**Background**

Households with a garden and no garage need somewhere dry and lockable for a mower, bicycles and hand tools. We want a metal garden storage shed, sold flat-packed through DIY stores and built by its owner. Yearly volume is 10,000.

**Goals**

- At least 5.5 m² of floor inside, and 2.1 m of headroom along the middle.
- A doorway at least 1.0 m wide. Whatever closes it must not stand in the way; hinged doors should open 150° or more.
- At least 0.25 m² of clear daylight opening.
- Carry 0.3 kN/m² of snow, and stand in gusts of 80 km/h (0.3 kN/m²). Nobody stands on the roof, but a builder on a ladder may lean on it with 100 N.
- Keep rain off the contents for ten years outdoors, from -20 to +50 °C, without rusting through.
- Factory cost of no more than €350, packed.

**Constraints**

- Roof outline within 3.4 x 2.7 m. Total height under 2.5 m, the usual planning limit near a boundary.
- It stands on the owner's level concrete slab, 100 mm thick or more, which takes 8 mm anchors. The slab is the floor.
- The lock must take an 8 mm square spindle and a standard 17 x 33 mm profile cylinder (DIN 18252), so that owners can match their keys.
- Total mass no more than 160 kg. No package longer than 2.6 m.
- Two adults build it with a screwdriver, spanners and a stepladder, without lifting gear.

The maker is a general sheet-metal firm with presses, welding, tube working, press brakes, coil lines, roll forming, laser cutting and powder coating. Its regular suppliers cover castings, plastics, glass, timber, extrusions, seals, hardware and fasteners.

---

## What the weather asks

The roof covers 3.0 x 2.43 m = 7.3 m², so the snow weighs 7.3 x 0.3 = 2.2 kN. The same pressure as suction lifts 2.2 kN, and the shed weighs only 1.8 kN. It must therefore be anchored, and every joint from roof to slab must also work upwards.

Wind bends each wall between foot and eave, 1,750 mm apart. The steel is plain galvanised DX51D; I take 140 MPa as its least yield.

## Layout: three choices

| Choice | Taken | Alternative | Why it loses |
|---|---|---|---|
| Walls | Ribbed 0.4 mm sheet, folded corners, no posts | Flat 0.4 mm sheet on studs | Flat sheet bellies and drums in gusts; to stay within yield in plain bending it needs a stud about every 0.3 m, some 30 studs |
| Roof | Two slopes at 27.5° | One slope | Opposite walls would need panels of different lengths; now all 17 full-height flat panels are 1,770 mm long |
| Door | Two hinged leaves, 582 mm each | One leaf 1.0 m wide, or a sliding door | One leaf pulls about three times as hard on its top hinge, (1.0/0.58)²; a sliding one would cover the window |

Inside, the walls stand 2,850 x 2,250 mm apart. With wall tops at 1,786 mm, the 27.5° slopes bring the roof just under 2.5 m.

## Walls that stand without posts

The troughs are 15 mm deep at 107.5 mm pitch. One pitch carries M = 0.0003 x 107.5 x 1,750²/8 = 12,300 N·mm on a section modulus of about 200 mm³: 61 MPa. Each panel's edge trough lies in its neighbour's, with a bolt at half height.

Skins of 0.5 mm would add about 24 kg over some 30 m² of strip, so the mass limit keeps them at 0.4 mm.

The panels' feet stand over a stepped base rail. Rain lands on its outer step, and a 21 mm riser behind keeps it out. Twelve 8 mm anchors, not in the model yet, are to hold the rails; whether they and the joints above them withstand the uplift has to be worked out.

Eave beams, 40 x 20 mm side tubes and plastic corner connectors tie the wall tops into a ring.

## A window that interrupts the ribs

Below the window the panels stop at 1,077 mm, and a pane cannot replace the missing ribs. A 40 x 20 x 0.8 mm lipped rail runs inside the front wall at 901 mm, from corner to door jamb, and carries the short panels across to the full ones.

The panes are 2 mm polycarbonate, which follows a moving wall better than glass. Four lights give about 0.28 m². Head, panes and short panels each lap in front of the next, so running water stays outside.

From 20 to -20 °C the ASA face frames shrink about 350 x 40 x 0.00008 = 1.1 mm more than the steel at their end screws, whose holes allow 0.4 mm, so they need slots. The panes' holes have no room to spare either and must grow.

## Roof beams and the 100 N hand

Four lipped channels, 90 x 30 x 0.8 mm, run lengthwise: two at the ridge and a purlin in each slope. Snow alone would allow the ridge pair without purlins. But the sheets would then span 1,254 mm, and 100 N on one rib gives 100 x 1,254/4/226 = 139 MPa, at yield. With purlins it is 70 MPa.

A purlin is the worst-loaded beam: 0.3 kN/m² x 0.56 m x 1.25 = 0.21 N/mm, M = 0.21 x 2,820²/8 = 209 N·m, section modulus about 3,100 mm³, so 67 MPa.

The beams rest on uprights in the gables, which stand on the side tubes. The ridge beams' lower edges are 2,361 mm above the slab; the purlins', 560 mm to each side of the middle, are at 2,070 mm.

## Splices for a 2.6 m package

The long walls' rails, beams, gutters and ridge caps are made in two lengths. Beam splices are 1.2 mm channels nested in both halves. The eave joint lies between window and doorway. The side tubes are split too, so only the two side base rails (2,290 and 2,310 mm) are longer than 1.8 m.

## Doors that fold back to the wall

The hinge axes lie 21.5 mm outside the troughs' backs, beyond the 15 mm ribs, so the leaves open 179° and 187°. Stepped end rails shut against sill and eave beam. A 10 mm stop on each jamb and a meeting strip on the left leaf lie behind the upright gaps.

Two slide bolts hold the left leaf; the right one latches and locks into it.

## Materials and processes

At 10,000 sheds a year, pre-painted coil and roll forming serve the cost aim: no paint shop and little handling. Holes are punched in the flat.

| Pieces | Material | Process | What it asks |
|---|---|---|---|
| Wall, corner and roof panels | Painted steel, 0.4 mm | Punch, roll-form, shear | One section per family; holes clear of bends |
| Base rails, eave beams, jambs, door rails, window strips | Painted steel, 0.8 mm | Same | Notches cut in the flat |
| Trims, ridge caps; door skins | Painted steel, 0.6 mm | Same | Open sections; lapping halves one gauge apart |
| Roof beams, wall rail; uprights, beam splices | Galvanised steel, 0.8; 1.2 mm | Same | As above |
| Gable halves | Painted steel, 0.4 mm | Blank and pierce, then brake | Gaps between flanges at corners |
| Side tubes | Galvanised box tube, 1.2 mm wall | Saw, drill in a jig | Stock size |
| Tube splices; apex covers | Galvanised, 1.5 mm; painted, 0.6 mm | Progressive die | Flanges cut free before bending |
| Hinge leaves; pins | DC01, 2.5 mm; C10C | Progressive die; cold heading; zinc plating | Curl wider than the sheet is thick |
| Corner connectors; face frames, spouts | PP; ASA | Injection moulding | Draft, even walls |
| Panes | Polycarbonate, 2 mm | Die-cut | Holes with room to expand |

Bought: mortise lock, strike plate, profile cylinder, levers and roses, spindle, slide bolts, foam ridge fillers, screws, nuts and washers. Most joints use tapping screws in punched holes, which need no nut.

## Building it from a stepladder

1. Lap and screw the base rails; check the diagonals, then anchor the base. Build in calm weather: until step 3 ties their tops, the walls stand on one row of foot screws and wind can tip them.
2. Stand corners, panels and jambs; screw the feet and bolt the laps, with the wall rail behind the front ones.
3. Splice the eave beams on the ground, lower them in and screw them. Do the same with the side tubes and their connectors.
4. Fit the window.
5. Raise the gables, then lay the spliced roof beams on their seats.
6. Lay the roof in pairs from the right, from a ladder in the open bay. Press the foam fillers over each pair's ridge screws. The right ridge cap is bolted while its nuts can be reached.
7. Fit gutters and gable trims, then slide the left cap in from its gable. Add spouts and apex covers.
8. Hang the left leaf, then the right.

## Check against the brief

| Target | Verdict |
|---|---|
| Floor 5.5 m² | Met: 6.4 m² |
| Headroom 2.1 m | Met: 2.36 m under the ridge beams |
| Doorway 1.0 m, opening 150° | Met: 1.16 m between the stops; 179° and 187° |
| Daylight 0.25 m² | Met: about 0.28 m² |
| Outline 3.4 x 2.7 m | Met: 3.01 x 2.43 m over screw heads |
| Height under 2.5 m | Met: 2.477 m above the slab |
| Snow 0.3 kN/m² | Sheets and beams hold by the sums; whole roof to be tested |
| Wind 0.3 kN/m² | Missed: too little reserve; test once strengthened |
| 100 N hand | Holds on a rib; the flat pans are to be tested |
| Rain, temperature, ten years | Missed: not watertight, and plastics held too tightly in frost; the rest to be tested |
| Mass 160 kg | Missed: 180 kg |
| Package 2.6 m | Met: longest piece 2.31 m |
| Spindle and cylinder | Met: holes 8.1 mm square and 17.5 x 33.5 mm |
| Built by two | Tools missed: the anchors and hinge pins also need a drill and a hammer; the rest, with about 650 fasteners, to be tested |
| Cost €350 | Not costed; served by painted coil, shared sections, no posts and tapping screws |

Weak spots:

- **Mass.** Square rib flanks use more strip than leaning ones and pack less tightly. The frame adds the rest. The flanks must lean and the floor shrink towards 5.5 m²; whether that saves 20 kg and the ribs still hold is to be worked out.
- **Wind.** I estimate that the eave beams, side tubes and left leaf's stile have little or no reserve at 0.3 kN/m². These need stronger steel, or heavier sections that add mass, sized with the usual factor of 1.5 on wind. Alone, an eave beam would carry M = 0.2625 x 2,850²/8 = 267 N·m on a section modulus of about 860 mm³: 310 MPa, over twice the yield. How far the roof sheets brace it has to be worked out first; without them, stronger steel alone won't do. The window bay will move visibly. There 10 full ribs do the work of 15: 61 x 1.5 = 92 MPa if evenly shared, and 137 MPa with the factor of 1.5. That is at yield, so the ribs beside the window must be strengthened.
- **Rain.** There are no gaskets. The shed sheds rain but is not watertight. Between the ribs, the ridge caps alone would leave openings of 170 x 16 mm for driven rain. 30 foam fillers close these to slits of 1 to 2 mm, at some loss of airing; a rain test shows where gaskets must follow. The base rails lie bare on the slab and need a sealing strip against water creeping under them.
- **Height.** Only 23 mm is spare, so a slab standing proud of the ground can use it up. If the limit counts from the ground, the walls or the roof must come down to allow for such slabs.
- **Doors.** The doorway is 1.73 m high, so tall people stoop. The sill is a 35 mm step for a mower, and nothing holds an open leaf in wind. It can hit someone, so each needs a stay that holds it at 150° or more against 0.3 kN/m². That is about 310 N on a leaf, or 90 N·m at its hinges. The right leaf folds out past the corner, with only 100 mm of wall beside its hinges, so where its stay can grip has to be worked out.

## Still to do

The model that follows lacks the changes in 1 and 2, and they hold up its release.

1. Strengthen the frame, work out and add the anchors, hold the doors open, seal the base and give the plastics room.
2. Save the 20 kg, and whatever 1 adds.
3. Ask the buyer whether a drill and a hammer may join the tools, and where the height counts from.
4. Cost the packed shed against the €350.

design.py (build123d, millimetres) builds the pieces and their assembly, and ends with product, the parts list, where each made piece names the folder of its shop programs. Part 1 of 2:

FILE: design.py
"""Flat-packed steel garden shed, 3.0 x 2.4 m, with a window and a double door."""
from collections import defaultdict
from itertools import pairwise
from math import cos, radians, sin, tan

from build123d import *


SKIN, TRIM, DOOR_SKIN, FRAME, SPLICE = 0.4, 0.6, 0.6, 0.8, 1.2  # sheet gauges
PILOT, CLEAR, BOLT_HOLE, WASHER_T = 3.2, 5, 4.5, 0.8  # for ST4.2 tapping screws and M4 bolts

# Walls. In a wall's frame x runs along it and y inward from the back of the troughs.
HALF_WIDTH, HALF_DEPTH = 1425, 1125
PITCH, WALL_RIB = 107.5, 15
RIB_HALF = 14  # half width of troughs and roof ribs; their flanks stand square
LAP_PLAY = 0.8  # on each side of a trough or rib that lies in its neighbour's
LONG_WALL, SIDE_WALL = 13, 10  # troughs each side of the middle one
WALL_FOOT, WALL_TOP = 16, 1786
WALL_MID, FOOT_ROW, HEAD_ROW = (WALL_FOOT + WALL_TOP) / 2, WALL_FOOT + 10, WALL_TOP - 10
RAIL, STEP, SILL, OUTER_FOOT = 20, 15, 36, 30
INNER_FOOT, ANCHOR_HOLE = 42, 8.5  # for 8 mm anchors, which are set on site
BASE_JOINT, TONGUE, LAP_SCREWS, CORNER_SCREW = PITCH / 2, 50, (13, 38), 9

# Top ring
LINTEL = WALL_TOP - RAIL
EAVE_JOINT, EAVE_FLANGE, EAVE_BOLTS = -2.5 * PITCH, 25, [(x, z) for x in (-60, 60) for z in (1805, 1840)]
EAVE_SPLICE, EAVE_SPLICE_PLAY = 380, 0.6
TUBE_W, TUBE_WALL, TUBE_JOINT = 40, 1.2, -3.5 * PITCH
TUBE_SPLICE, TUBE_SPLICE_T, TUBE_SCREWS = 300, 1.5, (20, 135)
PLUG_LEG, PLUG_H, MOULD_WALL = 80, 16.4, 2.5

# Roof. In a slope's frame x runs along the ridge, -y down the slope and z up from under the pans.
ROOF_ANGLE, APEX, ROOF_END, SLOPE = 27.5, 2452, 1500, 1361
COS, SIN, TAN = (f(radians(ROOF_ANGLE)) for f in (cos, sin, tan))
BAY, BAYS, ROOF_RIB = 198, 15, 16
BEAD_AT, BEAD_H, BEAD_HALF = 69, 4, 5.5
END_RIB, LAP_RIB, TRIM_LAP = BAYS * BAY / 2, -BAY / 2, 25
PANEL_TOP, PANEL_END, CAP_ROW, TRIM_ROW = 5, SLOPE - 11, 40, SLOPE - 21
RIDGE, PURLIN, BEAM_JOINT = SKIN + SPLICE, 560, 1.5 * BAY  # from the shed's middle
BEAM_H, BEAM_FLANGE, BEAM_LIP, BEAM_SCREW = 90, 30, 8, 17
BEAM_BOLTS, SPLICE_BOLTS, SPLICE_END = (30, 72), (25, 230), 260  # below the top, from the joint
TRIM_W, TRIM_H, TRIM_TOP, GUTTER_FACE, GUTTER_W = 30, 44, 16, 27, 34
CAP_WING, CROWN, CROWN_H, CROWN_FOOT, CAP_JOINT = 49, 7, 19.5, 17, LAP_RIB - 10
CAP_TONGUE = 100
COVER_WING, COVER_LIFT, COVER_DROP, COVER_SCREW = 72, 23.5, 28, (50, -6)
SPOUT_AT, SPOUT_D, SPOUT_BORE, SPOUT_H, SPOUT_SCREW = 1400, 20, 16, 26, 17

# Gables. In a gable's frame x runs across, y up and z inward from its face.
GABLE_FACE, GABLE_BOLT, GABLE_BOLT_ROWS = 1450, 543, (1805, 1945, 2085)
GABLE_FLANGE, GABLE_TOP_FLANGE, GABLE_FIX, GABLE_END_SCREW, TUBE_FIX = 50, 25, 40, 1820, 10
UPRIGHT_W, UPRIGHT_TOP, SEAM_BOLTS = 30, 2432, [1830, 2070, 2310]

# Window, about its middle
WINDOW_X, WINDOW_Z, WINDOW_W, WINDOW_H, WINDOW_R = -6 * PITCH, 1407, 684, 740, 45
LIGHT_X, LIGHT_W, LIGHT_H, LIGHT_R, GLAZING_BAR = 171, 248, 317, 28, 16
FRAME_SCREWS, GROOVE, FRAME_BACK, RIM_T = (-350, -120, 120, 350), 14, 6.4, 1.5
PANE_BACK, PANE_T, PANE_X, PANE_W, PANE_H = WALL_RIB + FRAME, 2, 167, 294, 714
MULLION, STRIP_X, STRIP_STEP, STRIP_REACH, STRIP_END = 42, 286, 305, 335, 356
WINDOW_SILL, DRIP = -330, -364  # the short panels' top, and the foot of what laps over them
PANE_INNER, PANE_OUTER, PANE_ROWS, PANE_END, PANE_COLUMNS = 32, 298, (-280, -95, 95, 280), 345, (80, 242.5)
WALL_RAIL_H, WALL_RAIL_LIP, WALL_RAIL_PLAY, WALL_RAIL_LAPS = 40, 6, 0.4, (-13, -9, -6, -3, 1)  # the rail under the window

# Doors
DOOR_X, DOORWAY, HINGE_GAP, MEETING_GAP, DOOR_FOOT = 7 * PITCH, 1160, 5, 6, 20
JAMB_STOP, JAMB_TAB, MEETING_LAP = 10, 24, 12  # what lies behind the gaps
REVEAL = DOORWAY + 2 * JAMB_STOP
LEAF_W = (REVEAL - MEETING_GAP) / 2 - HINGE_GAP
JAMB_W = 6 * PITCH - REVEAL / 2
LEAF_BACK, STILE, STILE_SCREW, RAIL_STEP, RAIL_TOP = 18, 30, 20, 40, 120
MID_RAIL, END_RAIL_SCREWS, MID_RAIL_SCREWS = (792, 992), (58, 80, 102), (805, 979)
HINGE_ROWS, HINGE_OUT, KNUCKLE_H, HINGE_T, PIN_D, PIN_HEAD = (283, 1470), 21.5, 40, 2.5, 6, (10, 3)
BORE, CRANK, CURL, PIN_L, KNURL_D, KNURL_L = 6.2, 55, 280, 70, 6.25, 12
HINGE_HOLES, HINGE_HOLE, HINGE_SINK = ((19.5, -11), (28.5, 0), (19.5, 11)), 6, 9  # for countersunk M4
BOLT_FROM_EDGE, BOLT_THROW, BOLT_SCREWS = 50, 22, [(x, z) for x in (-13, 13) for z in (52, 100)]

# Lock: 8 mm square spindle, DIN 18252 profile cylinder at 72 centres, rose screws 38 apart
LEVER_Z, LEVER_L, ROSE_D, ROSE_T, BACKSET, CENTRES, ROSE_DROP = 920, 130, 52, 9, 45, 72, 75
SPINDLE, ROSE_SCREW, FACEPLATE, CASE_T, CASE_Z, FACE_SCREWS = 8, 19, 2, 14, (-100, 40), (-111, 51)
LEVER_TURN, LATCH_TRAVEL, DEADBOLT_THROW, CYLINDER_SCREW = 35, 12, 12.6, 19
STRIKE_T, STRIKE_SCREWS, KEEPS, LEAD_IN = 1.5, (-75, 51), ((8, 36), (-60, -28)), 30
LEAF_T = WALL_RIB + LEAF_BACK + FRAME
LOCK_Y = LEAF_T / 2 - WALL_RIB
SLEEVE = LEAF_T - 0.3  # the inner roses nip the door and then seat on the sleeves

OUT, IN, UP, DOWN, EAST, WEST = (0, -1, 0), (0, 1, 0), (0, 0, 1), (0, 0, -1), (1, 0, 0), (-1, 0, 0)
HERE, HALF_TURN = Location(), Rot(0, 0, 180)
FLIP = Pos(0, 0, 2 * WALL_MID) * Rot(0, 180, 0)  # a wall piece upside down
FRONT, LEFT = Pos(0, -HALF_DEPTH, 0), Rot(0, 0, -90) * Pos(0, -HALF_WIDTH, 0)
REAR, RIGHT = HALF_TURN * FRONT, HALF_TURN * LEFT
FRONT_SLOPE = Pos(0, 0, APEX) * Rot(ROOF_ANGLE, 0, 0)
REAR_SLOPE = HALF_TURN * FRONT_SLOPE
LEFT_GABLE = Location(Plane((-GABLE_FACE, 0, 0), x_dir=IN, z_dir=EAST))
WALL_FACE = HALF_DEPTH + WALL_RIB
BEAM_END = GABLE_FACE - GABLE_TOP_FLANGE - 1


# ---- Sheet-metal features

def parallel(points, gap):
    """The polyline that runs gap to the left of this one."""
    line = [Vector(p) for p in points]
    left = [Vector(UP).cross(b - a).normalized() for a, b in pairwise(line)]
    return [p + (m + n) * gap / (1 + m.dot(n)) for p, m, n in zip(line, left[:1] + left, left + left[-1:])]


def section(points, t, radius=None):
    """A bent strip seen from its end. One face follows the points; the metal lies t to their left."""
    near, far, inside = parallel(points, 0), parallel(points, t), radius or abs(t)
    convex = [(b - a).cross(c - b).Z * t > 0 for a, b, c in zip(near, near[1:], near[2:])]
    with BuildSketch() as sketch:
        with BuildLine():
            FilletPolyline(*near, radius=[inside + abs(t) * c for c in convex])
            FilletPolyline(*far, radius=[inside + abs(t) * (not c) for c in convex])
            Line(near[0], far[0])
            Line(near[-1], far[-1])
        make_face()
    return sketch.sketch


def run(shape, axis, start, end):
    """Extrudes a section along x (drawn in y, z), y (in x, z) or z (in x, y)."""
    plane = {"x": Plane.YZ.offset(start), "y": Plane.XZ.offset(-start), "z": Plane.XY.offset(start)}[axis]
    extrude(plane * shape, amount=end - start, dir={"x": EAST, "y": IN, "z": UP}[axis])


def tray(outline, t, flanges):
    """A flat panel, outline anticlockwise, with {edge: (width, short at its start, short at its end)} folded up."""
    with BuildPart() as part:
        with BuildSketch():
            Polygon(*parallel(outline[-1:] + outline + outline[:1], 2 * t)[1:-1], align=None)
        extrude(amount=t)
        for edge, (width, start, end) in flanges.items():
            a, b = Vector(outline[edge]), Vector(outline[(edge + 1) % len(outline)])
            along = (b - a).normalized()
            plane = Plane(a + along * start, x_dir=Vector(UP).cross(along), z_dir=along)
            extrude(plane * section([(0, width), (0, 0), (3 * t, 0)], t), amount=(b - a).length - start - end, dir=along)
    return part.part


def block(x=(-2000, 2000), y=(-2000, 2000), z=(-3000, 3000), mode=Mode.ADD):
    with Locations(tuple(sum(ends) / 2 for ends in (x, y, z))):
        Box(*[abs(b - a) for a, b in (x, y, z)], mode=mode)


def notch(**spans):
    block(**spans, mode=Mode.SUBTRACT)


def seats(points, way):
    """Places of fasteners whose heads look this way."""
    return [Location(Plane(p, z_dir=way)) for p in points]


def within(frames, places):
    return [frame * place for frame in frames for place in places]


def mirrored(places):
    planes = [Plane(place) for place in places]
    return [seats([(-p.origin.X, p.origin.Y, p.origin.Z)], (-p.z_dir.X, p.z_dir.Y, p.z_dir.Z))[0] for p in planes]


def holes(d, places, reach=3):
    with Locations(*places):
        Cylinder(d / 2, 2 * reach, mode=Mode.SUBTRACT)


def sinks(d, head, places, depth):
    with Locations(*places):
        CounterSinkHole(d / 2, head / 2, depth, counter_sink_angle=90)


def roof_z(y):
    return APEX - y * TAN


def across(down, up):
    """A point of a slope, as distance from the ridge and height."""
    return down * COS + up * SIN, APEX - down * SIN + up * COS


def trough_seats(numbers, z, stack=None):
    return seats([(n * PITCH, -(stack or {}).get(n, SKIN), z) for n in numbers], OUT)


def span(first, last):
    return list(range(first, last + 1))


def both(values):
    return [s * v for s in (-1, 1) for v in values]


# ---- Base

def corner_seats(end):
    return seats([(end + CORNER_SCREW * end / abs(end), -CORNER_SCREW, STEP),
                  (end - RAIL / 2 * end / abs(end), RAIL / 2, SILL)], UP)


def lap_seats(side):
    return seats([(side * (BASE_JOINT - x), RAIL / 2, SILL) for x in LAP_SCREWS], UP)


def jamb_tab_seats(z):
    return seats([(DOOR_X + s * (REVEAL - JAMB_TAB - 4) / 2, RAIL + FRAME, z) for s in (-1, 1)], IN)


def base_rail(half, troughs, upper, joint=0, sill=False):
    """An upper rail laps over a lower one at both ends. joint: the side of the wall's middle where two halves meet."""
    drop = 0 if upper else FRAME  # the lower rail's flats lie one gauge down
    past, cuts = (RAIL, [(-1, 0), (18, -43)]) if upper else (OUTER_FOOT, [(-22, 18), (-1, -2), (18, -22)])
    keep, at = joint if upper else -joint, joint * BASE_JOINT
    with BuildPart() as part:
        run(section([(-OUTER_FOOT, FRAME), (-RAIL, FRAME), (-RAIL, STEP - drop), (0, STEP - drop), (0, SILL - drop),
                     (RAIL, SILL - drop), (RAIL, FRAME), (INNER_FOOT, FRAME)], -FRAME), "x", -half - past, half + past)
        for s in (-1, 1):
            for y, end in cuts:
                notch(x=(s * (half + end), s * 2000), y=(y, 100))
            holes(CLEAR if upper else PILOT, corner_seats(s * half))
        holes(PILOT, trough_seats(troughs, FOOT_ROW))
        if joint:
            holes(CLEAR if upper else PILOT, lap_seats(joint))
            notch(x=(at - keep * TONGUE, -keep * 2000))
            for y in [(-100, 2), (RAIL - 2, 100)] if upper else [(-100, 100)]:
                notch(x=(at + keep / 2, -keep * 2000), y=y)
        if sill:
            holes(PILOT, jamb_tab_seats(FOOT_ROW))
        anchors = (keep * 200, keep * (half - 200)) if joint else (-half / 2, half / 2)
        holes(ANCHOR_HOLE, seats([(x, (RAIL + INNER_FOOT) / 2, 0) for x in anchors], UP))
    return part.part


FRONT_TROUGHS = span(-LONG_WALL, 1) + [LONG_WALL]
REAR_TROUGHS, SIDE_TROUGHS = span(-LONG_WALL, LONG_WALL), span(-SIDE_WALL, SIDE_WALL)


def make_left_base_rail():
    return base_rail(HALF_DEPTH, SIDE_TROUGHS, upper=False)


def make_right_base_rail():
    return base_rail(HALF_DEPTH, SIDE_TROUGHS, upper=True)


def make_front_base_rail():
    return base_rail(HALF_WIDTH, FRONT_TROUGHS, upper=True, joint=-1)


def make_sill_rail():
    return base_rail(HALF_WIDTH, FRONT_TROUGHS, upper=False, joint=-1, sill=True)


def make_rear_left_base_rail():
    return base_rail(HALF_WIDTH, REAR_TROUGHS, upper=True, joint=1)


def make_rear_right_base_rail():
    return base_rail(HALF_WIDTH, REAR_TROUGHS, upper=False, joint=1)


# ---- Walls

def trough(x, lap=0):
    """The outer face of a trough; one of gauge lap nests in its neighbour's."""
    half, y = RIB_HALF - lap - LAP_PLAY * bool(lap), -SKIN - lap
    return [(x - half, -WALL_RIB), (x - half, y), (x + half, y), (x + half, -WALL_RIB)]


def lipped(points, share=0.4):
    """Cuts the first and last flank down to a lip."""
    line = [Vector(p) for p in points]
    return [line[1] + (line[0] - line[1]) * share, *line[1:-1], line[-2] + (line[-1] - line[-2]) * share]


def edge_seats(rows, stack=SKIN):
    """In the wall's troughs on each side of the window, about its middle."""
    return seats([(x, -stack, z) for x in both([3 * PITCH]) for z in rows], OUT)


def pane_seats(columns, rows, over=0):
    return seats([(x, -PANE_BACK - PANE_T - over, z) for x in columns for z in rows], OUT)


EDGE_ROWS = both([PANE_END / 3, PANE_END])
SILL_SEATS = pane_seats(both([PANE_INNER, *PANE_COLUMNS]), [-PANE_END])
MIDDLE_SEAT = trough_seats([0], -PANE_END, {0: 2 * SKIN})


def wall_panel(bays, laps, top=WALL_TOP, window=0, bolts=()):
    """laps: the troughs that lie in a neighbour's. bolts: about the window's middle, which lies at trough window."""
    points = [p for n in span(0, bays) for p in trough(n * PITCH, SKIN * (n in laps))]
    with BuildPart() as part:
        run(section(lipped(points), SKIN), "z", WALL_FOOT, top)
        holes(CLEAR, trough_seats(span(0, bays), FOOT_ROW) + trough_seats(span(0, bays), HEAD_ROW))
        holes(BOLT_HOLE, trough_seats((0, bays), WALL_MID) + within([Pos(window * PITCH, 0, WINDOW_Z)], bolts), reach=4)
    return part.part


def make_wall_panel():
    return wall_panel(4, laps=[0])


def make_narrow_panel():
    return wall_panel(2, laps=[0, 2])


def make_left_window_panel():
    return wall_panel(4, laps=[0], window=7, bolts=edge_seats(EDGE_ROWS))


def make_right_window_panel():
    return wall_panel(4, laps=[], window=-3, bolts=edge_seats(EDGE_ROWS))


def short_panel(laps, window):
    return wall_panel(3, laps, WINDOW_Z + WINDOW_SILL, window, SILL_SEATS + MIDDLE_SEAT + edge_seats([-PANE_END]))


def make_short_panel():
    return short_panel(laps=[0], window=3)


def make_right_short_panel():
    return short_panel(laps=[0, 3], window=0)


def make_corner_panel():
    short, long = LONG_WALL * PITCH - HALF_WIDTH, [HALF_DEPTH - n * PITCH for n in range(SIDE_WALL, SIDE_WALL - 4, -1)]
    points = trough(short) + [(WALL_RIB, -WALL_RIB)] + [(-y, x) for at in long for x, y in trough(at)]
    with BuildPart() as part:
        run(section(lipped(points), SKIN), "z", WALL_FOOT, WALL_TOP)
        for z in (FOOT_ROW, HEAD_ROW):
            holes(CLEAR, seats([(short, 0, z)], OUT) + seats([(0, y, z) for y in long], EAST))
        holes(BOLT_HOLE, seats([(short, 0, WALL_MID)], OUT) + seats([(0, long[-1], WALL_MID)], EAST))
    return part.part


HINGE_SEATS = seats([(HINGE_T - HINGE_GAP / 2, y, z) for y, z in HINGE_HOLES], EAST)


def make_left_jamb():
    """Its back turns into the doorway: a stop behind the leaf, and a tab at each end."""
    points = lipped(trough(0, FRAME))[:-1] + [trough(0, FRAME)[-1], (JAMB_W, -WALL_RIB), (JAMB_W, RAIL), (JAMB_W + JAMB_TAB, RAIL)]
    with BuildPart() as part:
        run(section(points, FRAME), "z", WALL_FOOT, WALL_TOP)
        notch(x=(JAMB_W + JAMB_STOP, 100), z=(SILL + 12, LINTEL - 12))
        for z in ((0, SILL + 0.5), (LINTEL - 0.5, 3000)):  # a fork over sill and eave beam
            notch(x=(JAMB_W - 3, JAMB_W + 3), y=(-1, 100), z=z)
        holes(CLEAR, trough_seats([0], FOOT_ROW) + trough_seats([0], HEAD_ROW))
        holes(CLEAR, [Pos(-PITCH, 0, 0) * jamb_tab_seats(z)[0] for z in (FOOT_ROW, HEAD_ROW)])
        holes(BOLT_HOLE, trough_seats([0], WALL_MID))
        holes(BOLT_HOLE, within([Pos(JAMB_W, -HINGE_OUT, z - KNUCKLE_H / 2) for z in HINGE_ROWS], HINGE_SEATS))
    return part.part


def make_right_jamb():
    return make_left_jamb().mirror(Plane.YZ)


# ---- Top ring

ROOF_SCREWS = [(n + 0.5) * BAY / 2 for n in range(-BAYS, BAYS)]
RIDGE_ROW, PURLIN_ROW, EAVE_ROW = RIDGE / COS + BEAM_SCREW, PURLIN / COS + BEAM_SCREW, WALL_FACE / COS - EAVE_FLANGE / 2
ROOF_ROWS = (RIDGE_ROW, PURLIN_ROW, EAVE_ROW)
EAVE_STEP = WALL_TOP + 1
EAVE_BOLT_SEATS = seats([(x, -WALL_RIB, z) for x, z in EAVE_BOLTS], OUT)
GABLE_END_SEAT = seats([(WALL_FACE + SKIN, GABLE_END_SCREW, GABLE_FIX)], EAST)
GABLE_FOOT_SCREWS = [(n + 0.5) * PITCH for n in range(0, SIDE_WALL, 2)]


def roof_seats(rows, columns=ROOF_SCREWS):
    return seats([(x, -row, SKIN) for row in rows for x in columns], UP)


EAVE_SEATS = trough_seats(REAR_TROUGHS[1:-1], HEAD_ROW) + within([FRONT.inverse() * FRONT_SLOPE], roof_seats([EAVE_ROW]))
EAVE_SPLICE_SEATS = [seat for seat in EAVE_SEATS if abs(seat.position.X - EAVE_JOINT) < EAVE_SPLICE / 2]


def eave_profile(play=0):
    """The outer face of an eave beam; play draws in its lip, floor and step."""
    lip, floor, step, top = RAIL - play, LINTEL + play, EAVE_STEP + play, roof_z(WALL_FACE)
    return [(lip, WALL_TOP - 1), (lip, floor), (0, floor), (0, step), (-WALL_RIB, step), (-WALL_RIB, top),
            (EAVE_FLANGE * COS - WALL_RIB, top + EAVE_FLANGE * SIN)]


def eave_beam(start, end):
    with BuildPart() as part:
        run(section(eave_profile(), -FRAME), "x", start, end)
        for s in (-1, 1):
            notch(x=(s * (HALF_WIDTH - TUBE_W - 1), s * 2000), y=(RAIL - 2, 100))
        holes(PILOT, EAVE_SEATS + jamb_tab_seats(HEAD_ROW))
        holes(CLEAR, trough_seats((-LONG_WALL, LONG_WALL), HEAD_ROW) + EAVE_SPLICE_SEATS)
        holes(PILOT, seats([(s * (GABLE_FACE - GABLE_FIX), -WALL_RIB, GABLE_END_SCREW) for s in (-1, 1)], OUT))
        holes(BOLT_HOLE, within([Pos(EAVE_JOINT, 0, 0)], EAVE_BOLT_SEATS))
    return part.part


def make_short_eave_beam():
    return eave_beam(-BEAM_END, EAVE_JOINT - 0.5)


def make_long_eave_beam():
    return eave_beam(EAVE_JOINT + 0.5, BEAM_END)

def make_eave_splice():
    """It nests in the whole section of both halves, and the wall and roof screws over it cut their thread in it"""
    with BuildPart() as part:
        run(section(parallel(eave_profile(EAVE_SPLICE_PLAY), -FRAME), -SPLICE), "x", -EAVE_SPLICE / 2, EAVE_SPLICE / 2)
        holes(BOLT_HOLE, EAVE_BOLT_SEATS)
        holes(PILOT, within([Pos(-EAVE_JOINT, 0, 0)], EAVE_SPLICE_SEATS))
    return part.part


TUBE_END = HALF_DEPTH - RAIL - 0.5
TUBE_FIXINGS = (-SIDE_WALL, TUBE_JOINT / PITCH - 0.5, TUBE_JOINT / PITCH + 0.5, SIDE_WALL)
TUBE_SPLICE_SEATS = seats([(x, TUBE_W / 2, -RAIL / 2) for x in both(TUBE_SCREWS)], DOWN)
UPRIGHT_FEET = (RIDGE + UPRIGHT_W / 2, PURLIN + UPRIGHT_W / 2)

def side_tube(start, end):
    with BuildPart() as part:
        with BuildSketch(Plane.YZ.offset(start)):
            with Locations((TUBE_W / 2, HEAD_ROW)):
                RectangleRounded(TUBE_W, RAIL, 2 * TUBE_WALL)
                RectangleRounded(TUBE_W - 2 * TUBE_WALL, RAIL - 2 * TUBE_WALL, TUBE_WALL, mode=Mode.SUBTRACT)
        extrude(amount=end - start)
        holes(PILOT, trough_seats(SIDE_TROUGHS, HEAD_ROW))
        holes(CLEAR, trough_seats(TUBE_FIXINGS, HEAD_ROW))
        holes(CLEAR, within([Pos(TUBE_JOINT, 0, HEAD_ROW)], TUBE_SPLICE_SEATS))
        holes(PILOT, seats([(x, TUBE_FIX, WALL_TOP) for x in both(GABLE_FOOT_SCREWS)], UP))
        holes(PILOT, seats([(x, TUBE_W, HEAD_ROW) for x in both(UPRIGHT_FEET)], IN))
    return part.part


def make_short_side_tube():
    return side_tube(-TUBE_END, TUBE_JOINT - 0.5)


def make_long_side_tube():
    return side_tube(TUBE_JOINT + 0.5, TUBE_END)


def make_tube_splice():
    back, low, high = TUBE_W - TUBE_WALL - 0.4, TUBE_WALL - RAIL / 2, RAIL / 2 - 2.5
    with BuildPart() as part:
        run(section([(TUBE_WALL, high), (TUBE_WALL, low), (back, low), (back, high)], TUBE_SPLICE_T), "x", -TUBE_SPLICE / 2, TUBE_SPLICE / 2)
        holes(PILOT, trough_seats((-0.5, 0.5), 0) + TUBE_SPLICE_SEATS, reach=4)
    return part.part


PLUG_SCREWS = (seats([(HALF_WIDTH - LONG_WALL * PITCH, FRAME, 0)], OUT)
               + seats([(TUBE_WALL, HALF_DEPTH - SIDE_WALL * PITCH, 0)], WEST))
PLUG_PILOT = (3.2, 3.5, 13)  # at its floor, at its mouth, deep


def make_corner_connector():
    """An H-section elbow: one leg lies in the eave beam's channel, the other plugs into the tube."""
    x, y = TUBE_W - TUBE_WALL - 0.3, RAIL - FRAME - 0.3
    outline = [(TUBE_WALL, FRAME), (PLUG_LEG, FRAME), (PLUG_LEG, y), (x, y), (x, PLUG_LEG), (TUBE_WALL, PLUG_LEG)]
    with BuildSketch() as pockets:
        Polygon(*outline, align=None)
        offset(amount=-MOULD_WALL, kind=Kind.INTERSECTION)
        with Locations((PLUG_LEG * 2 / 3, y / 2)):
            Rectangle(1.5, y, mode=Mode.SUBTRACT)
        with Locations((x / 2, y + 10)):
            Rectangle(x, 1.5, mode=Mode.SUBTRACT)
        fillet(pockets.vertices(), 1)
    with BuildPart() as part:
        with BuildSketch() as plan:
            Polygon(*outline, align=None)
            fillet(plan.vertices(), 1.5)
        extrude(amount=PLUG_H / 2, taper=1.5)
        extrude(Pos(0, 0, PLUG_H / 2) * pockets.sketch, amount=(PLUG_H - MOULD_WALL) / 2, dir=DOWN, taper=1, mode=Mode.SUBTRACT)
        fillet(part.edges().filter_by_position(Axis.Z, 1, MOULD_WALL), 0.7)
        mirror(about=Plane.XY)
        floor, mouth, depth = PLUG_PILOT
        with Locations(*within(PLUG_SCREWS, [Pos(0, 0, -depth / 2 - 2)])):
            Cylinder(4.3, depth + 2)
        with Locations(*within(PLUG_SCREWS, [Pos(0, 0, -depth / 2)])):
            Cone(floor / 2, mouth / 2, depth, mode=Mode.SUBTRACT)
    return part.part


# ---- Gables and roof beams

RIDGE_BOLTS = [roof_z(RIDGE) - z for z in BEAM_BOLTS]
TUBE_FACE = GABLE_FACE - HALF_WIDTH
UPRIGHT_BACK = TUBE_FACE + TUBE_W
GABLE_BOLT_SEATS = seats([(GABLE_BOLT, z, 0) for z in GABLE_BOLT_ROWS], DOWN)
GABLE_FOOT_SEATS = seats([(x, WALL_TOP + SKIN, TUBE_FACE + TUBE_FIX) for x in GABLE_FOOT_SCREWS], IN)
UPRIGHT_FOOT_SEATS = seats([(x, HEAD_ROW, UPRIGHT_BACK + SPLICE) for x in UPRIGHT_FEET], UP)


def seam_seats(rows):
    return seats([(RIDGE, z, GABLE_FIX) for z in rows], EAST)


def make_left_gable():
    end = WALL_FACE + SKIN
    flanges = {0: (GABLE_FLANGE, 3, EAVE_FLANGE), 1: (GABLE_FLANGE, 2, 3), 2: (GABLE_TOP_FLANGE, 3, 3), 3: (GABLE_FLANGE, 24, 3)}
    panel = tray([(0, WALL_TOP), (end, WALL_TOP), (end, roof_z(end)), (0, APEX)], SKIN, flanges)
    with BuildPart() as part:
        add(panel)
        holes(BOLT_HOLE, GABLE_BOLT_SEATS + seam_seats(RIDGE_BOLTS + SEAM_BOLTS))
        holes(CLEAR, GABLE_FOOT_SEATS + GABLE_END_SEAT)
        holes(BOLT_HOLE, within([LEFT_GABLE.inverse() * REAR_SLOPE], roof_seats(ROOF_ROWS, ROOF_SCREWS[-1:])))
    return part.part


def make_right_gable():
    return make_left_gable().mirror(Plane.YZ)


def upright(points, t, web, foot, top, bolts):
    """Its web stands on the side tube. Its inner flange reaches down behind the tube, and ends as a seat for the beam"""
    with BuildPart() as part:
        run(section(points, t), "y", LINTEL, top)
        notch(x=(-10, web + 3), y=(0, foot))
        notch(y=(0, foot + 4), z=(0, 4))
        notch(y=(roof_z(web) - BEAM_H, 3000), z=(UPRIGHT_BACK - 4, 100))
        holes(BOLT_HOLE, bolts)
        holes(CLEAR, UPRIGHT_FOOT_SEATS)
    return part.part


def make_centre_upright():
    edge, back = RIDGE + UPRIGHT_W, UPRIGHT_BACK + SPLICE
    return upright([(edge, SKIN), (SKIN, SKIN), (SKIN, back), (edge, back)], -SPLICE, RIDGE, WALL_TOP, UPRIGHT_TOP,
                   seam_seats(RIDGE_BOLTS + SEAM_BOLTS))


def make_right_centre_upright():
    return make_centre_upright().mirror(Plane.YZ)


def make_left_upright():
    points = [(PURLIN - UPRIGHT_W, SKIN), (PURLIN, SKIN), (PURLIN, UPRIGHT_BACK), (PURLIN + UPRIGHT_W, UPRIGHT_BACK)]
    return upright(points, SPLICE, PURLIN, WALL_TOP + SKIN, roof_z(PURLIN) - 12,
                   GABLE_BOLT_SEATS + seats([(PURLIN, roof_z(PURLIN) - z, GABLE_FIX) for z in BEAM_BOLTS], EAST))


def make_right_upright():
    return make_left_upright().mirror(Plane.YZ)


BEAM_SPLICE_SEATS = seats([(BEAM_JOINT + x, 0, -z) for x in both(SPLICE_BOLTS) for z in BEAM_BOLTS], IN)
BEAM_END_SEATS = seats([(x, -FRAME, -z) for x in both([GABLE_FACE - GABLE_FIX]) for z in BEAM_BOLTS], OUT)
BEAM_TOP_SEATS = within([Rot(ROOF_ANGLE, 0, 0)], roof_seats([BEAM_SCREW]))


def channel(height, flange):
    """Level below, and sloped with the roof above."""
    return [(-flange, -height), (0, -height), (0, 0), (-flange * COS, -flange * SIN)]


def roof_beam(start, end):  # ridge beam or purlin, a lipped channel
    points = channel(BEAM_H, BEAM_FLANGE)
    lips = Vector(points[0]) + (0, BEAM_LIP), Vector(points[-1]) - (0, BEAM_LIP)
    with BuildPart() as part:
        run(section([lips[0], *points, lips[1]], FRAME), "x", start, end)
        holes(BOLT_HOLE, BEAM_SPLICE_SEATS + BEAM_END_SEATS)
        holes(PILOT, BEAM_TOP_SEATS)
    return part.part


def make_left_roof_beam():
    return roof_beam(-BEAM_END, BEAM_JOINT - 0.5)


def make_right_roof_beam():
    return roof_beam(BEAM_JOINT + 0.5, BEAM_END)


def make_beam_splice():  # nests in both halves with 0.3 of play between the flanges
    with BuildPart() as part:
        run(section(parallel(channel(BEAM_H - 0.3, BEAM_FLANGE - 3), FRAME), SPLICE), "x", BEAM_JOINT - SPLICE_END, BEAM_JOINT + SPLICE_END)
        holes(BOLT_HOLE, BEAM_SPLICE_SEATS)
        holes(CLEAR + 1, BEAM_TOP_SEATS)
    return part.part


# ---- Roof

def rib(x, half, height):
    return [(x - half, SKIN), (x - half, height), (x + half, height), (x + half, SKIN)]


def roof_panel(bays, under, fixed=(), cap_hole=PILOT):
    """With under, the last rib is smaller and the next panel covers it. fixed: the ribs that take the trims' screws."""
    points = []
    for n in range(bays):
        points += rib(n * BAY, RIB_HALF, ROOF_RIB)
        points += [p for x in (BEAD_AT, BAY - BEAD_AT) for p in rib(n * BAY + x, BEAD_HALF, BEAD_H)]
    points += rib(bays * BAY, RIB_HALF - (SKIN + LAP_PLAY) * under, ROOF_RIB - SKIN * under)
    with BuildPart() as part:
        run(section(lipped(points), -SKIN), "y", -PANEL_END, -PANEL_TOP)
        holes(CLEAR, roof_seats(ROOF_ROWS, ROOF_SCREWS[BAYS:BAYS + 2 * bays]))
        for n in fixed:
            holes(cap_hole, rib_seats(CAP_ROW, [n * BAY]))
            holes(PILOT, rib_seats(TRIM_ROW, [n * BAY]))
    return part.part


def make_roof_panel():
    return roof_panel(2, under=True)


def make_first_roof_panel():
    return roof_panel(2, under=True, fixed=[0])


def make_middle_roof_panel():
    return roof_panel(2, under=True, fixed=[1], cap_hole=BOLT_HOLE)


def make_narrow_roof_panel():
    return roof_panel(1, under=False, fixed=[1])


def rib_seats(row, ribs, trims=2):
    """Screws through lapped trims into the top of a rib."""
    return seats([(x, -row, ROOF_RIB + trims * TRIM) for x in ribs], UP)


TRIM_END = ROOF_END - TRIM
GUTTER_EDGE = (-SLOPE, ROOF_RIB + TRIM - GUTTER_FACE)
GUTTER = Pos(0, *GUTTER_EDGE) * Rot(-ROOF_ANGLE, 0, 0) * Pos(0, GUTTER_W / 2, 0)  # middle of its level underside
SPOUT_SEATS = seats([(s * SPOUT_SCREW, 0, -MOULD_WALL) for s in (-1, 1)], DOWN)
COVER_SEAT = seats([(-ROOF_END - TRIM, -COVER_SCREW[0], COVER_SCREW[1])], WEST)


def eave_trim(upper, lap):
    """A small gutter, screwed on at its ends. The left half sleeves over the right; their outer ends butt on the gable trims."""
    top, (y, z), lip = ROOF_RIB + TRIM, GUTTER_EDGE, 14
    points = [(TRIM_W - SLOPE, top), (-SLOPE, top), (y, z), (y + GUTTER_W * COS, z - GUTTER_W * SIN),
              (y + GUTTER_W * COS + lip * SIN, z - GUTTER_W * SIN + lip * COS)]
    spout = Pos(-SPOUT_AT if upper else SPOUT_AT, 0, 0) * GUTTER
    with BuildPart() as part:
        run(section(parallel(points, -TRIM * upper), TRIM), "x", *((-TRIM_END, lap + TRIM_LAP) if upper else (lap - TRIM_LAP, TRIM_END)))
        notch(x=(TRIM_END - 2, 2000), z=(top - 2, 100))  # room for the gable trim's bend
        holes(CLEAR if upper else PILOT, rib_seats(TRIM_ROW, (-END_RIB, lap, END_RIB)))
        holes(SPOUT_BORE, [spout])
        holes(PILOT, within([spout], SPOUT_SEATS), reach=4)
    return part.part


def make_front_left_eave_trim():
    return eave_trim(upper=True, lap=LAP_RIB)


def make_front_right_eave_trim():
    return eave_trim(upper=False, lap=LAP_RIB)


def make_rear_left_eave_trim():
    return eave_trim(upper=True, lap=-LAP_RIB).mirror(Plane.YZ)


def make_rear_right_eave_trim():
    return eave_trim(upper=False, lap=-LAP_RIB).mirror(Plane.YZ)


def make_left_gable_trim():
    top, inner = ROOF_RIB + TRIM, TRIM_W - ROOF_END
    with BuildPart() as part:
        run(section([(inner, top), (-ROOF_END, top), (-ROOF_END, top - TRIM_H), (inner, top - TRIM_H)], TRIM), "y", -SLOPE - TRIM, -TRIM_TOP)
        notch(y=(-2000, 1 - SLOPE), z=(top - 2, 100))  # room for the gutter's bend
        notch(y=(-2000, GUTTER_W + 10 - SLOPE), z=(-100, top - TRIM_H + 1.5))
        with Locations(GUTTER * Pos(0, 0, -TRIM)):  # the web is the gutter's stop end and follows its underside
            Box(4000, GUTTER_W + 10, 20, align=(Align.CENTER, Align.CENTER, Align.MAX), mode=Mode.SUBTRACT)
        holes(PILOT, rib_seats(CAP_ROW, [-END_RIB]) + rib_seats(TRIM_ROW, [-END_RIB]) + COVER_SEAT)
    return part.part


def make_right_gable_trim():
    return make_left_gable_trim().mirror(Plane.YZ)


CROWN_TOP = APEX + CROWN_H + TRIM
COVER_TOP_SEAT = seats([(-END_RIB, 0, CROWN_TOP + TRIM)], UP)
CAP_END_SEATS = within([FRONT_SLOPE, REAR_SLOPE], rib_seats(CAP_ROW, both([END_RIB])))
CAP_MID_SEATS = within([FRONT_SLOPE, REAR_SLOPE], rib_seats(CAP_ROW, [LAP_RIB], trims=1))


def cap_profile(lift):
    """The underside of a ridge cap; its wings lie lift higher and its crown as much lower."""
    side = [(CROWN, APEX + CROWN_H), (CROWN_FOOT, roof_z(CROWN_FOOT) + ROOF_RIB / COS), across(CAP_WING, ROOF_RIB)]
    top, flank = parallel([(0, APEX + CROWN_H), *side[:2]], -lift)[1:]
    root, tip = parallel(side[1:], lift)
    foot = top + (flank - top) * (root - top).cross(tip - root).Z / (flank - top).cross(tip - root).Z
    return [(-p.X, p.Y) for p in (tip, foot, top)] + [top, foot, tip]


def make_right_ridge_cap():
    with BuildPart() as part:
        run(section(cap_profile(0), TRIM, radius=6), "x", CAP_JOINT, TRIM_END - TRIM)
        holes(PILOT, CAP_END_SEATS + within([HALF_TURN], COVER_TOP_SEAT))
        holes(BOLT_HOLE, CAP_MID_SEATS)
    return part.part


def make_left_ridge_cap():
    """Its crown runs on as a tongue under the right cap's, so it is fitted from the gable alone."""
    points = cap_profile(TRIM)
    top, foot = (Vector(0, p.X, p.Y) for p in points[3:5])
    wing = Location(Plane(top + (foot - top) * 0.75, x_dir=EAST, z_dir=foot - top))
    with BuildPart() as part:
        run(section(points, TRIM, radius=6), "x", TRIM - TRIM_END, CAP_JOINT + CAP_TONGUE)
        with Locations(*within([Pos(CAP_JOINT + CAP_TONGUE / 2, 0, 0)], [wing, HALF_TURN * wing])):
            Box(CAP_TONGUE + 1, CAP_WING, CAP_WING, align=(Align.CENTER, Align.CENTER, Align.MIN), mode=Mode.SUBTRACT)
        holes(CLEAR, CAP_END_SEATS)
        holes(PILOT, COVER_TOP_SEAT)
    return part.part


def make_ridge_filler():
    """Foam that fills one bay under a ridge cap's wing. Its holes fit over the ridge screws' heads, which keep it in place."""
    half, bead = BAY / 2 - RIB_HALF - 1, BEAD_HALF + 0.5
    with BuildPart() as part:
        block((-half, half), (2 - CAP_WING, -11), (SKIN, ROOF_RIB))
        for x in both([BAY / 2 - BEAD_AT]):
            notch(x=(x - bead, x + bead), z=(-100, BEAD_H))
        holes(10.6, roof_seats([RIDGE_ROW], both([BAY / 4])), reach=20)
    return part.part


COVER_AT = Pos(GABLE_FACE - ROOF_END - TRIM, 0, 0) * LEFT_GABLE


def make_apex_cover():
    top = CROWN_TOP + TRIM
    side = [across(COVER_WING, -COVER_DROP), across(COVER_WING, COVER_LIFT), ((APEX + COVER_LIFT / COS - top) / TAN, top)]
    panel = tray(side + [(-y, z) for y, z in reversed(side)], TRIM, dict.fromkeys((1, 2, 3), (TRIM_W, 1.5, 1.5)))
    with BuildPart() as part:
        add(panel)
        holes(CLEAR, within([COVER_AT.inverse()], COVER_TOP_SEAT))
        holes(CLEAR + 1.5, seats([(s * across(*COVER_SCREW)[0], across(*COVER_SCREW)[1], 0) for s in (-1, 1)], DOWN))
    return part.part


def make_spout():
    with BuildPart() as part:
        with BuildSketch():
            SlotOverall(2 * SPOUT_SCREW + 14, SPOUT_D + 6)
        extrude(amount=-MOULD_WALL)
        with Locations((0, 0, -SPOUT_H / 2)):
            Cone(SPOUT_D / 2 - 0.5, SPOUT_D / 2, SPOUT_H)
            Cone(SPOUT_BORE / 2 - 0.5, SPOUT_BORE / 2, SPOUT_H, mode=Mode.SUBTRACT)
        holes(BOLT_HOLE, SPOUT_SEATS)
    return part.part


# ---- Window. Head, panes, bottom strips and short panels each lap in front of the next.

def make_pane():
    with BuildPart() as part:
        with BuildSketch(Plane.XZ.offset(PANE_BACK)):
            with Locations((PANE_X, 0)):
                RectangleRounded(PANE_W, PANE_H, 3)
        extrude(amount=PANE_T)
        holes(CLEAR, pane_seats((PANE_INNER, PANE_OUTER), PANE_ROWS) + pane_seats((PANE_INNER, *PANE_COLUMNS), both([PANE_END])))
    return part.part


def make_mullion():  # its foot lies on the short panels' crests
    with BuildPart() as part:
        run(section([(-MULLION, 5), (-MULLION, -PANE_BACK), (MULLION, -PANE_BACK), (MULLION, 5)], FRAME), "z", DRIP, STRIP_END)
        for s in (-1, 1):
            notch(x=(s * (MULLION - 2), s * 100), z=(DRIP, WINDOW_SILL + 2))
        holes(BOLT_HOLE, pane_seats(both([PANE_INNER]), (*PANE_ROWS, *both([PANE_END]))))
        holes(PILOT, pane_seats([0], FRAME_SCREWS))
    return part.part


def make_window_side_strip():  # bolted behind the wall's edge trough
    with BuildPart() as part:
        run(section([(STRIP_X, -PANE_BACK), (STRIP_STEP, -PANE_BACK), (STRIP_STEP, 0), (STRIP_REACH, 0), (STRIP_REACH, 12)], FRAME),
            "z", -STRIP_END, STRIP_END)
        for s in (-1, 1):
            notch(x=(0, STRIP_STEP + 3), z=(s * (WINDOW_SILL + 3), -s * 400))
        holes(BOLT_HOLE, pane_seats([PANE_OUTER], PANE_ROWS) + edge_seats(EDGE_ROWS))
    return part.part


def make_window_bottom_strip():  # a channel that caps and stiffens a short panel's top
    top, start = WINDOW_SILL + FRAME + 1, MULLION + 2
    with BuildPart() as part:
        run(section([(-PANE_BACK, DRIP), (-PANE_BACK, top), (6, top), (6, top - 8)], -FRAME), "x", start, sum(PANE_COLUMNS) - start)
        holes(BOLT_HOLE, SILL_SEATS)
    return part.part


def make_wall_rail():  # a lipped channel on the front wall's lap bolts, between corner and jamb; it spans the window's bay
    half, lip = WALL_RAIL_H / 2, WALL_RAIL_H / 2 - WALL_RAIL_LIP
    corner, jamb = SKIN - WALL_RIB - HALF_WIDTH, DOOR_X - REVEAL / 2 - FRAME
    with BuildPart() as part:
        run(section([(RAIL, lip), (RAIL, half), (0, half), (0, -half), (RAIL, -half), (RAIL, -lip)], FRAME),
            "x", corner + WALL_RAIL_PLAY, jamb - WALL_RAIL_PLAY)
        holes(BOLT_HOLE, trough_seats(WALL_RAIL_LAPS, 0))
    return part.part

def make_window_head():  # screwed to the eave beam, and notched for the face frames
    step, face = PANE_H / 2 + FRAME + 1, -PANE_BACK - PANE_T - FRAME
    with BuildPart() as part:
        run(section([(-FRAME, WALL_TOP - WINDOW_Z), (-FRAME, step), (face, step), (face, PANE_END - 12)], FRAME),
            "x", 2 - STRIP_STEP, STRIP_STEP - 2)
        notch(x=both([GROOVE + 5]), y=(-100, -WALL_RIB))
        holes(CLEAR, trough_seats(span(-2, 2), HEAD_ROW - WINDOW_Z))
        holes(BOLT_HOLE, pane_seats(both([PANE_INNER, *PANE_COLUMNS]), [PANE_END]))
    return part.part


LIGHTS = [(LIGHT_X, y) for y in both([(LIGHT_H + GLAZING_BAR) / 2])]


def frame_back(level):
    """A face frame's back, from its screw flange, level above the mullion, to its outer edge."""
    return [(-7, level), (GROOVE - 5, level), (GROOVE, FRAME_BACK), (WINDOW_W / 2, FRAME_BACK)]


def lights(z, grow):
    with BuildSketch(Plane.XY.offset(z)) as sketch:
        with Locations(*LIGHTS):
            RectangleRounded(LIGHT_W + 2 * grow, LIGHT_H + 2 * grow, LIGHT_R + grow)
    return sketch.sketch

def face_frame(level):
    face = FRAME_BACK + MOULD_WALL
    with BuildSketch(Plane.XY.offset(FRAME_BACK)) as rim:  # reaches back to the wall's crests
        for inset, mode in ((1, Mode.ADD), (1 + RIM_T, Mode.SUBTRACT)):
            RectangleRounded(WINDOW_W - 2 * inset, WINDOW_H - 2 * inset, WINDOW_R - inset, mode=mode)
        split(bisect_by=Plane.YZ.offset(GROOVE + 2))
    with BuildPart() as part:
        run(section(frame_back(level), MOULD_WALL, radius=1), "y", -WINDOW_H / 2, WINDOW_H / 2)
        fillet(part.edges().filter_by(Axis.Z).group_by(Axis.X)[-1], WINDOW_R)
        extrude(rim.sketch, amount=FRAME_BACK + FRAME - 0.2, dir=DOWN, taper=1.5)
        fillet([e for e in part.edges() if all(rim.sketch.distance_to(e @ u) < 0.01 for u in (0, 1))], 0.65)
        extrude(lights(FRAME_BACK, 1), amount=FRAME_BACK - PANE_T, dir=DOWN, taper=45)
        extrude(lights(face, 0), amount=face - PANE_T - 1, dir=DOWN, taper=45, mode=Mode.SUBTRACT)
        extrude(lights(PANE_T + 1, PANE_T + 1 - face), amount=1, dir=DOWN, taper=10, mode=Mode.SUBTRACT)
        holes(CLEAR, seats([(0, y, MOULD_WALL) for y in FRAME_SCREWS], UP))
    return part.part


def make_right_face_frame():
    return face_frame(MOULD_WALL)


def make_left_face_frame():
    return face_frame(0).mirror(Plane.YZ)


# ---- Doors. A leaf's pieces stand about its middle; hand is -1 for the left leaf and 1 for the right.

def stile_seats(rows, sides=(-1, 1)):
    return seats([(s * (LEAF_W / 2 - STILE_SCREW), LEAF_BACK + FRAME, z) for s in sides for z in rows], IN)


LIP_SEATS = seats([(n * (LEAF_W / 2 - 30), -WALL_RIB - FRAME, (DOOR_FOOT + RAIL_STEP) / 2 + 1) for n in (-1, 0, 1)], OUT)
LOCK_AT = Pos(BACKSET - FACEPLATE - LEAF_W / 2, LOCK_Y, LEVER_Z)
FACE_SEATS = seats([(-BACKSET, 0, z) for z in FACE_SCREWS], WEST)
STRIKE_AT = Pos(LEAF_W / 2, LOCK_Y, LEVER_Z)
STRIKE_SEATS = seats([(STRIKE_T, 0, z) for z in STRIKE_SCREWS], EAST)
STILE_ROWS = (*END_RAIL_SCREWS, *MID_RAIL_SCREWS, *[2 * WALL_MID - z for z in END_RAIL_SCREWS])
BOLT_AT = Pos(LEAF_W / 2 - BOLT_FROM_EDGE, LEAF_BACK + FRAME, 0)
BOLT_SEATS = seats([(x, 1.5, z) for x, z in BOLT_SCREWS], IN)


def rose_seats(y, rows=(0, -ROSE_DROP)):
    return seats([(x, y, z) for x in both([ROSE_SCREW]) for z in rows], IN)


def cylinder_profile(play, z=0):
    """DIN 18252: 17 head, 10 web, 33 high, about the key's axis."""
    with BuildSketch(Plane.XZ) as sketch:
        with Locations((0, z)):
            Circle(8.5 + play)
        with Locations((0, z - 9.75)):
            SlotCenterToCenter(19.5, 10 + 2 * play, rotation=90)
    return sketch.sketch


def lock_holes(at):
    holes(2 * SPINDLE + 0.2, within([at], seats([(0, 0, 0)], IN)), LEAF_T)
    holes(8, within([at], rose_seats(0)), LEAF_T)
    extrude(at * cylinder_profile(0.25, -CENTRES), amount=LEAF_T, both=True, mode=Mode.SUBTRACT)


def door_skin(hand):
    edge, foot = LEAF_W / 2, DOOR_FOOT + 2
    meeting = (-hand * (edge - 1), -hand * (edge + 1))
    with BuildPart() as part:
        run(section([(STILE - edge, LEAF_BACK), (-edge, LEAF_BACK), (-edge, -WALL_RIB), (edge, -WALL_RIB), (edge, LEAF_BACK),
                     (edge - STILE, LEAF_BACK)], DOOR_SKIN), "z", foot, 2 * WALL_MID - foot)
        for z in ((0, RAIL_STEP + 2), (2 * WALL_MID - RAIL_STEP - 2, 3000)):  # room for the rails' step
            notch(y=(-2, 100), z=z)
        holes(PILOT, within([HERE, FLIP], LIP_SEATS) + stile_seats(STILE_ROWS))
        holes(BOLT_HOLE, within([Pos(hand * edge, -HINGE_OUT, z + KNUCKLE_H / 2) for z in HINGE_ROWS], HINGE_SEATS))
        if hand > 0:
            notch(x=meeting, y=(LOCK_Y - CASE_T / 2 - 0.5, LOCK_Y + CASE_T / 2 + 0.5), z=(LEVER_Z + CASE_Z[0] - 1, LEVER_Z + CASE_Z[1] + 1))
            holes(CLEAR, within([LOCK_AT], FACE_SEATS), reach=4)
            lock_holes(LOCK_AT)
        else:
            for low, high in KEEPS:  # larger than the strike plate's
                notch(x=meeting, y=(LOCK_Y - 8, LOCK_Y + 8), z=(LEVER_Z + low - 1, LEVER_Z + high + 1))
            holes(3.8, within([STRIKE_AT], STRIKE_SEATS))
    return part.part


def make_left_door_skin():
    return door_skin(-1)


def make_right_door_skin():
    return door_skin(1)


def make_door_end_rail():
    """Its lip wraps the skin's edge, and its step shuts against sill or eave beam."""
    face, back, edge = -WALL_RIB - FRAME, LEAF_BACK + FRAME, LEAF_W / 2
    with BuildPart() as part:
        run(section([(face, RAIL_STEP), (face, DOOR_FOOT), (0, DOOR_FOOT), (0, RAIL_STEP), (back, RAIL_STEP), (back, RAIL_TOP),
                     (DOOR_SKIN + 1 - WALL_RIB, RAIL_TOP)], FRAME), "x", -edge, edge)
        for s in (-1, 1):
            notch(x=(s * (edge - STILE - 2), s * 2000), z=(RAIL_TOP - 2, 3000))
        holes(CLEAR, LIP_SEATS + stile_seats(END_RAIL_SCREWS))
        holes(PILOT, within([BOLT_AT, Pos(-2 * BOLT_AT.position.X, 0, 0) * BOLT_AT], BOLT_SEATS))
    return part.part


def middle_rail(lock):
    (low, high), foot, back, edge = MID_RAIL, DOOR_SKIN + FRAME - WALL_RIB, LEAF_BACK + FRAME, LEAF_W / 2
    with BuildPart() as part:
        run(section([(foot, low - 12), (foot, low), (back, low), (back, high), (foot, high), (foot, high + 12)], FRAME), "x", -edge, edge)
        for s in (-1, 1):
            for z in ((0, low + 2), (high - 2, 3000)):
                notch(x=(s * (edge - STILE - 2), s * 2000), z=z)
        holes(CLEAR, stile_seats(MID_RAIL_SCREWS))
        if lock:
            lock_holes(LOCK_AT)
    return part.part


def make_middle_rail():
    return middle_rail(lock=False)


def make_lock_rail():
    return middle_rail(lock=True)


def make_meeting_strip():
    """A channel on the back of the left leaf: it stiffens the stile, covers the gap and stops the right leaf"""
    left, right, y = LEAF_W / 2 - STILE + 1, LEAF_W / 2 + MEETING_GAP + MEETING_LAP, LEAF_BACK + FRAME
    with BuildPart() as part:
        run(section([(left, y + 10), (left, y), (right, y), (right, y + 10)], FRAME), "z", RAIL_STEP, 2 * WALL_MID - RAIL_STEP)
        holes(CLEAR, stile_seats(STILE_ROWS, [1]))
    return part.part


def make_hinge_leaf():
    """Cranked and curled about the pin. Upside down, it serves the other hand."""
    knuckle, crank, plate = (BORE + HINGE_T) / 2, 1.5 * HINGE_T, (HINGE_T - HINGE_GAP) / 2
    c, s = cos(radians(CRANK)), sin(radians(CRANK))
    straight = (knuckle * c - crank * (1 - c) - plate) / s
    root = (crank + knuckle) * s + straight * c
    with BuildPart() as part:
        with BuildSketch():
            with BuildLine():
                leaf = Line((plate, HINGE_OUT + LEAF_BACK - 1), (plate, root))
                bend = JernArc(leaf @ 1, leaf % 1, crank, CRANK)
                neck = Line(bend @ 1, bend @ 1 + (bend % 1) * straight)
                JernArc(neck @ 1, neck % 1, knuckle, -CURL)
            trace(line_width=HINGE_T)
        extrude(amount=KNUCKLE_H / 2, both=True)
        sinks(HINGE_HOLE, HINGE_SINK, HINGE_SEATS, HINGE_T)
    return part.part


PIN_PROFILE = [(0, -PIN_L), (PIN_D / 2 - 0.5, -PIN_L), (PIN_D / 2, 1 - PIN_L), (PIN_D / 2, -KNURL_L - 0.5), (KNURL_D / 2, -KNURL_L),
               (KNURL_D / 2, 0), (PIN_HEAD[0] / 2, 0), (PIN_HEAD[0] / 2, PIN_HEAD[1] - 1), (PIN_HEAD[0] / 2 - 1, PIN_HEAD[1]), (0, PIN_HEAD[1])]


def turned(profile):
    with BuildSketch(Plane.XZ) as sketch:
        Polygon(*profile, align=None)
    revolve(sketch.sketch, Axis.Z)


def make_hinge_pin():
    with BuildPart() as part:
        turned(PIN_PROFILE)
    return part.part


# ---- Bought parts. The lock's pieces stand about the spindle

def flat(points, half, mode=Mode.ADD):
    with BuildSketch(Plane.XZ) as sketch:
        Polygon(*points, align=None)
    extrude(sketch.sketch, amount=half, both=True, mode=mode)


def disc(d, start, end, z=0, x=0, mode=Mode.ADD):
    with Locations(Pos(x, (start + end) / 2, z) * Rot(90, 0, 0)):
        Cylinder(d / 2, abs(end - start), mode=mode)


CYLINDER_SEAT = seats([(-BACKSET, 0, -CENTRES - CYLINDER_SCREW)], WEST)
LATCH_SPRING, LEVER_SPRING = ((-38, 0, 19), (-8, 0, 19)), ((-3, 0, -20), (-33, 0, -20))
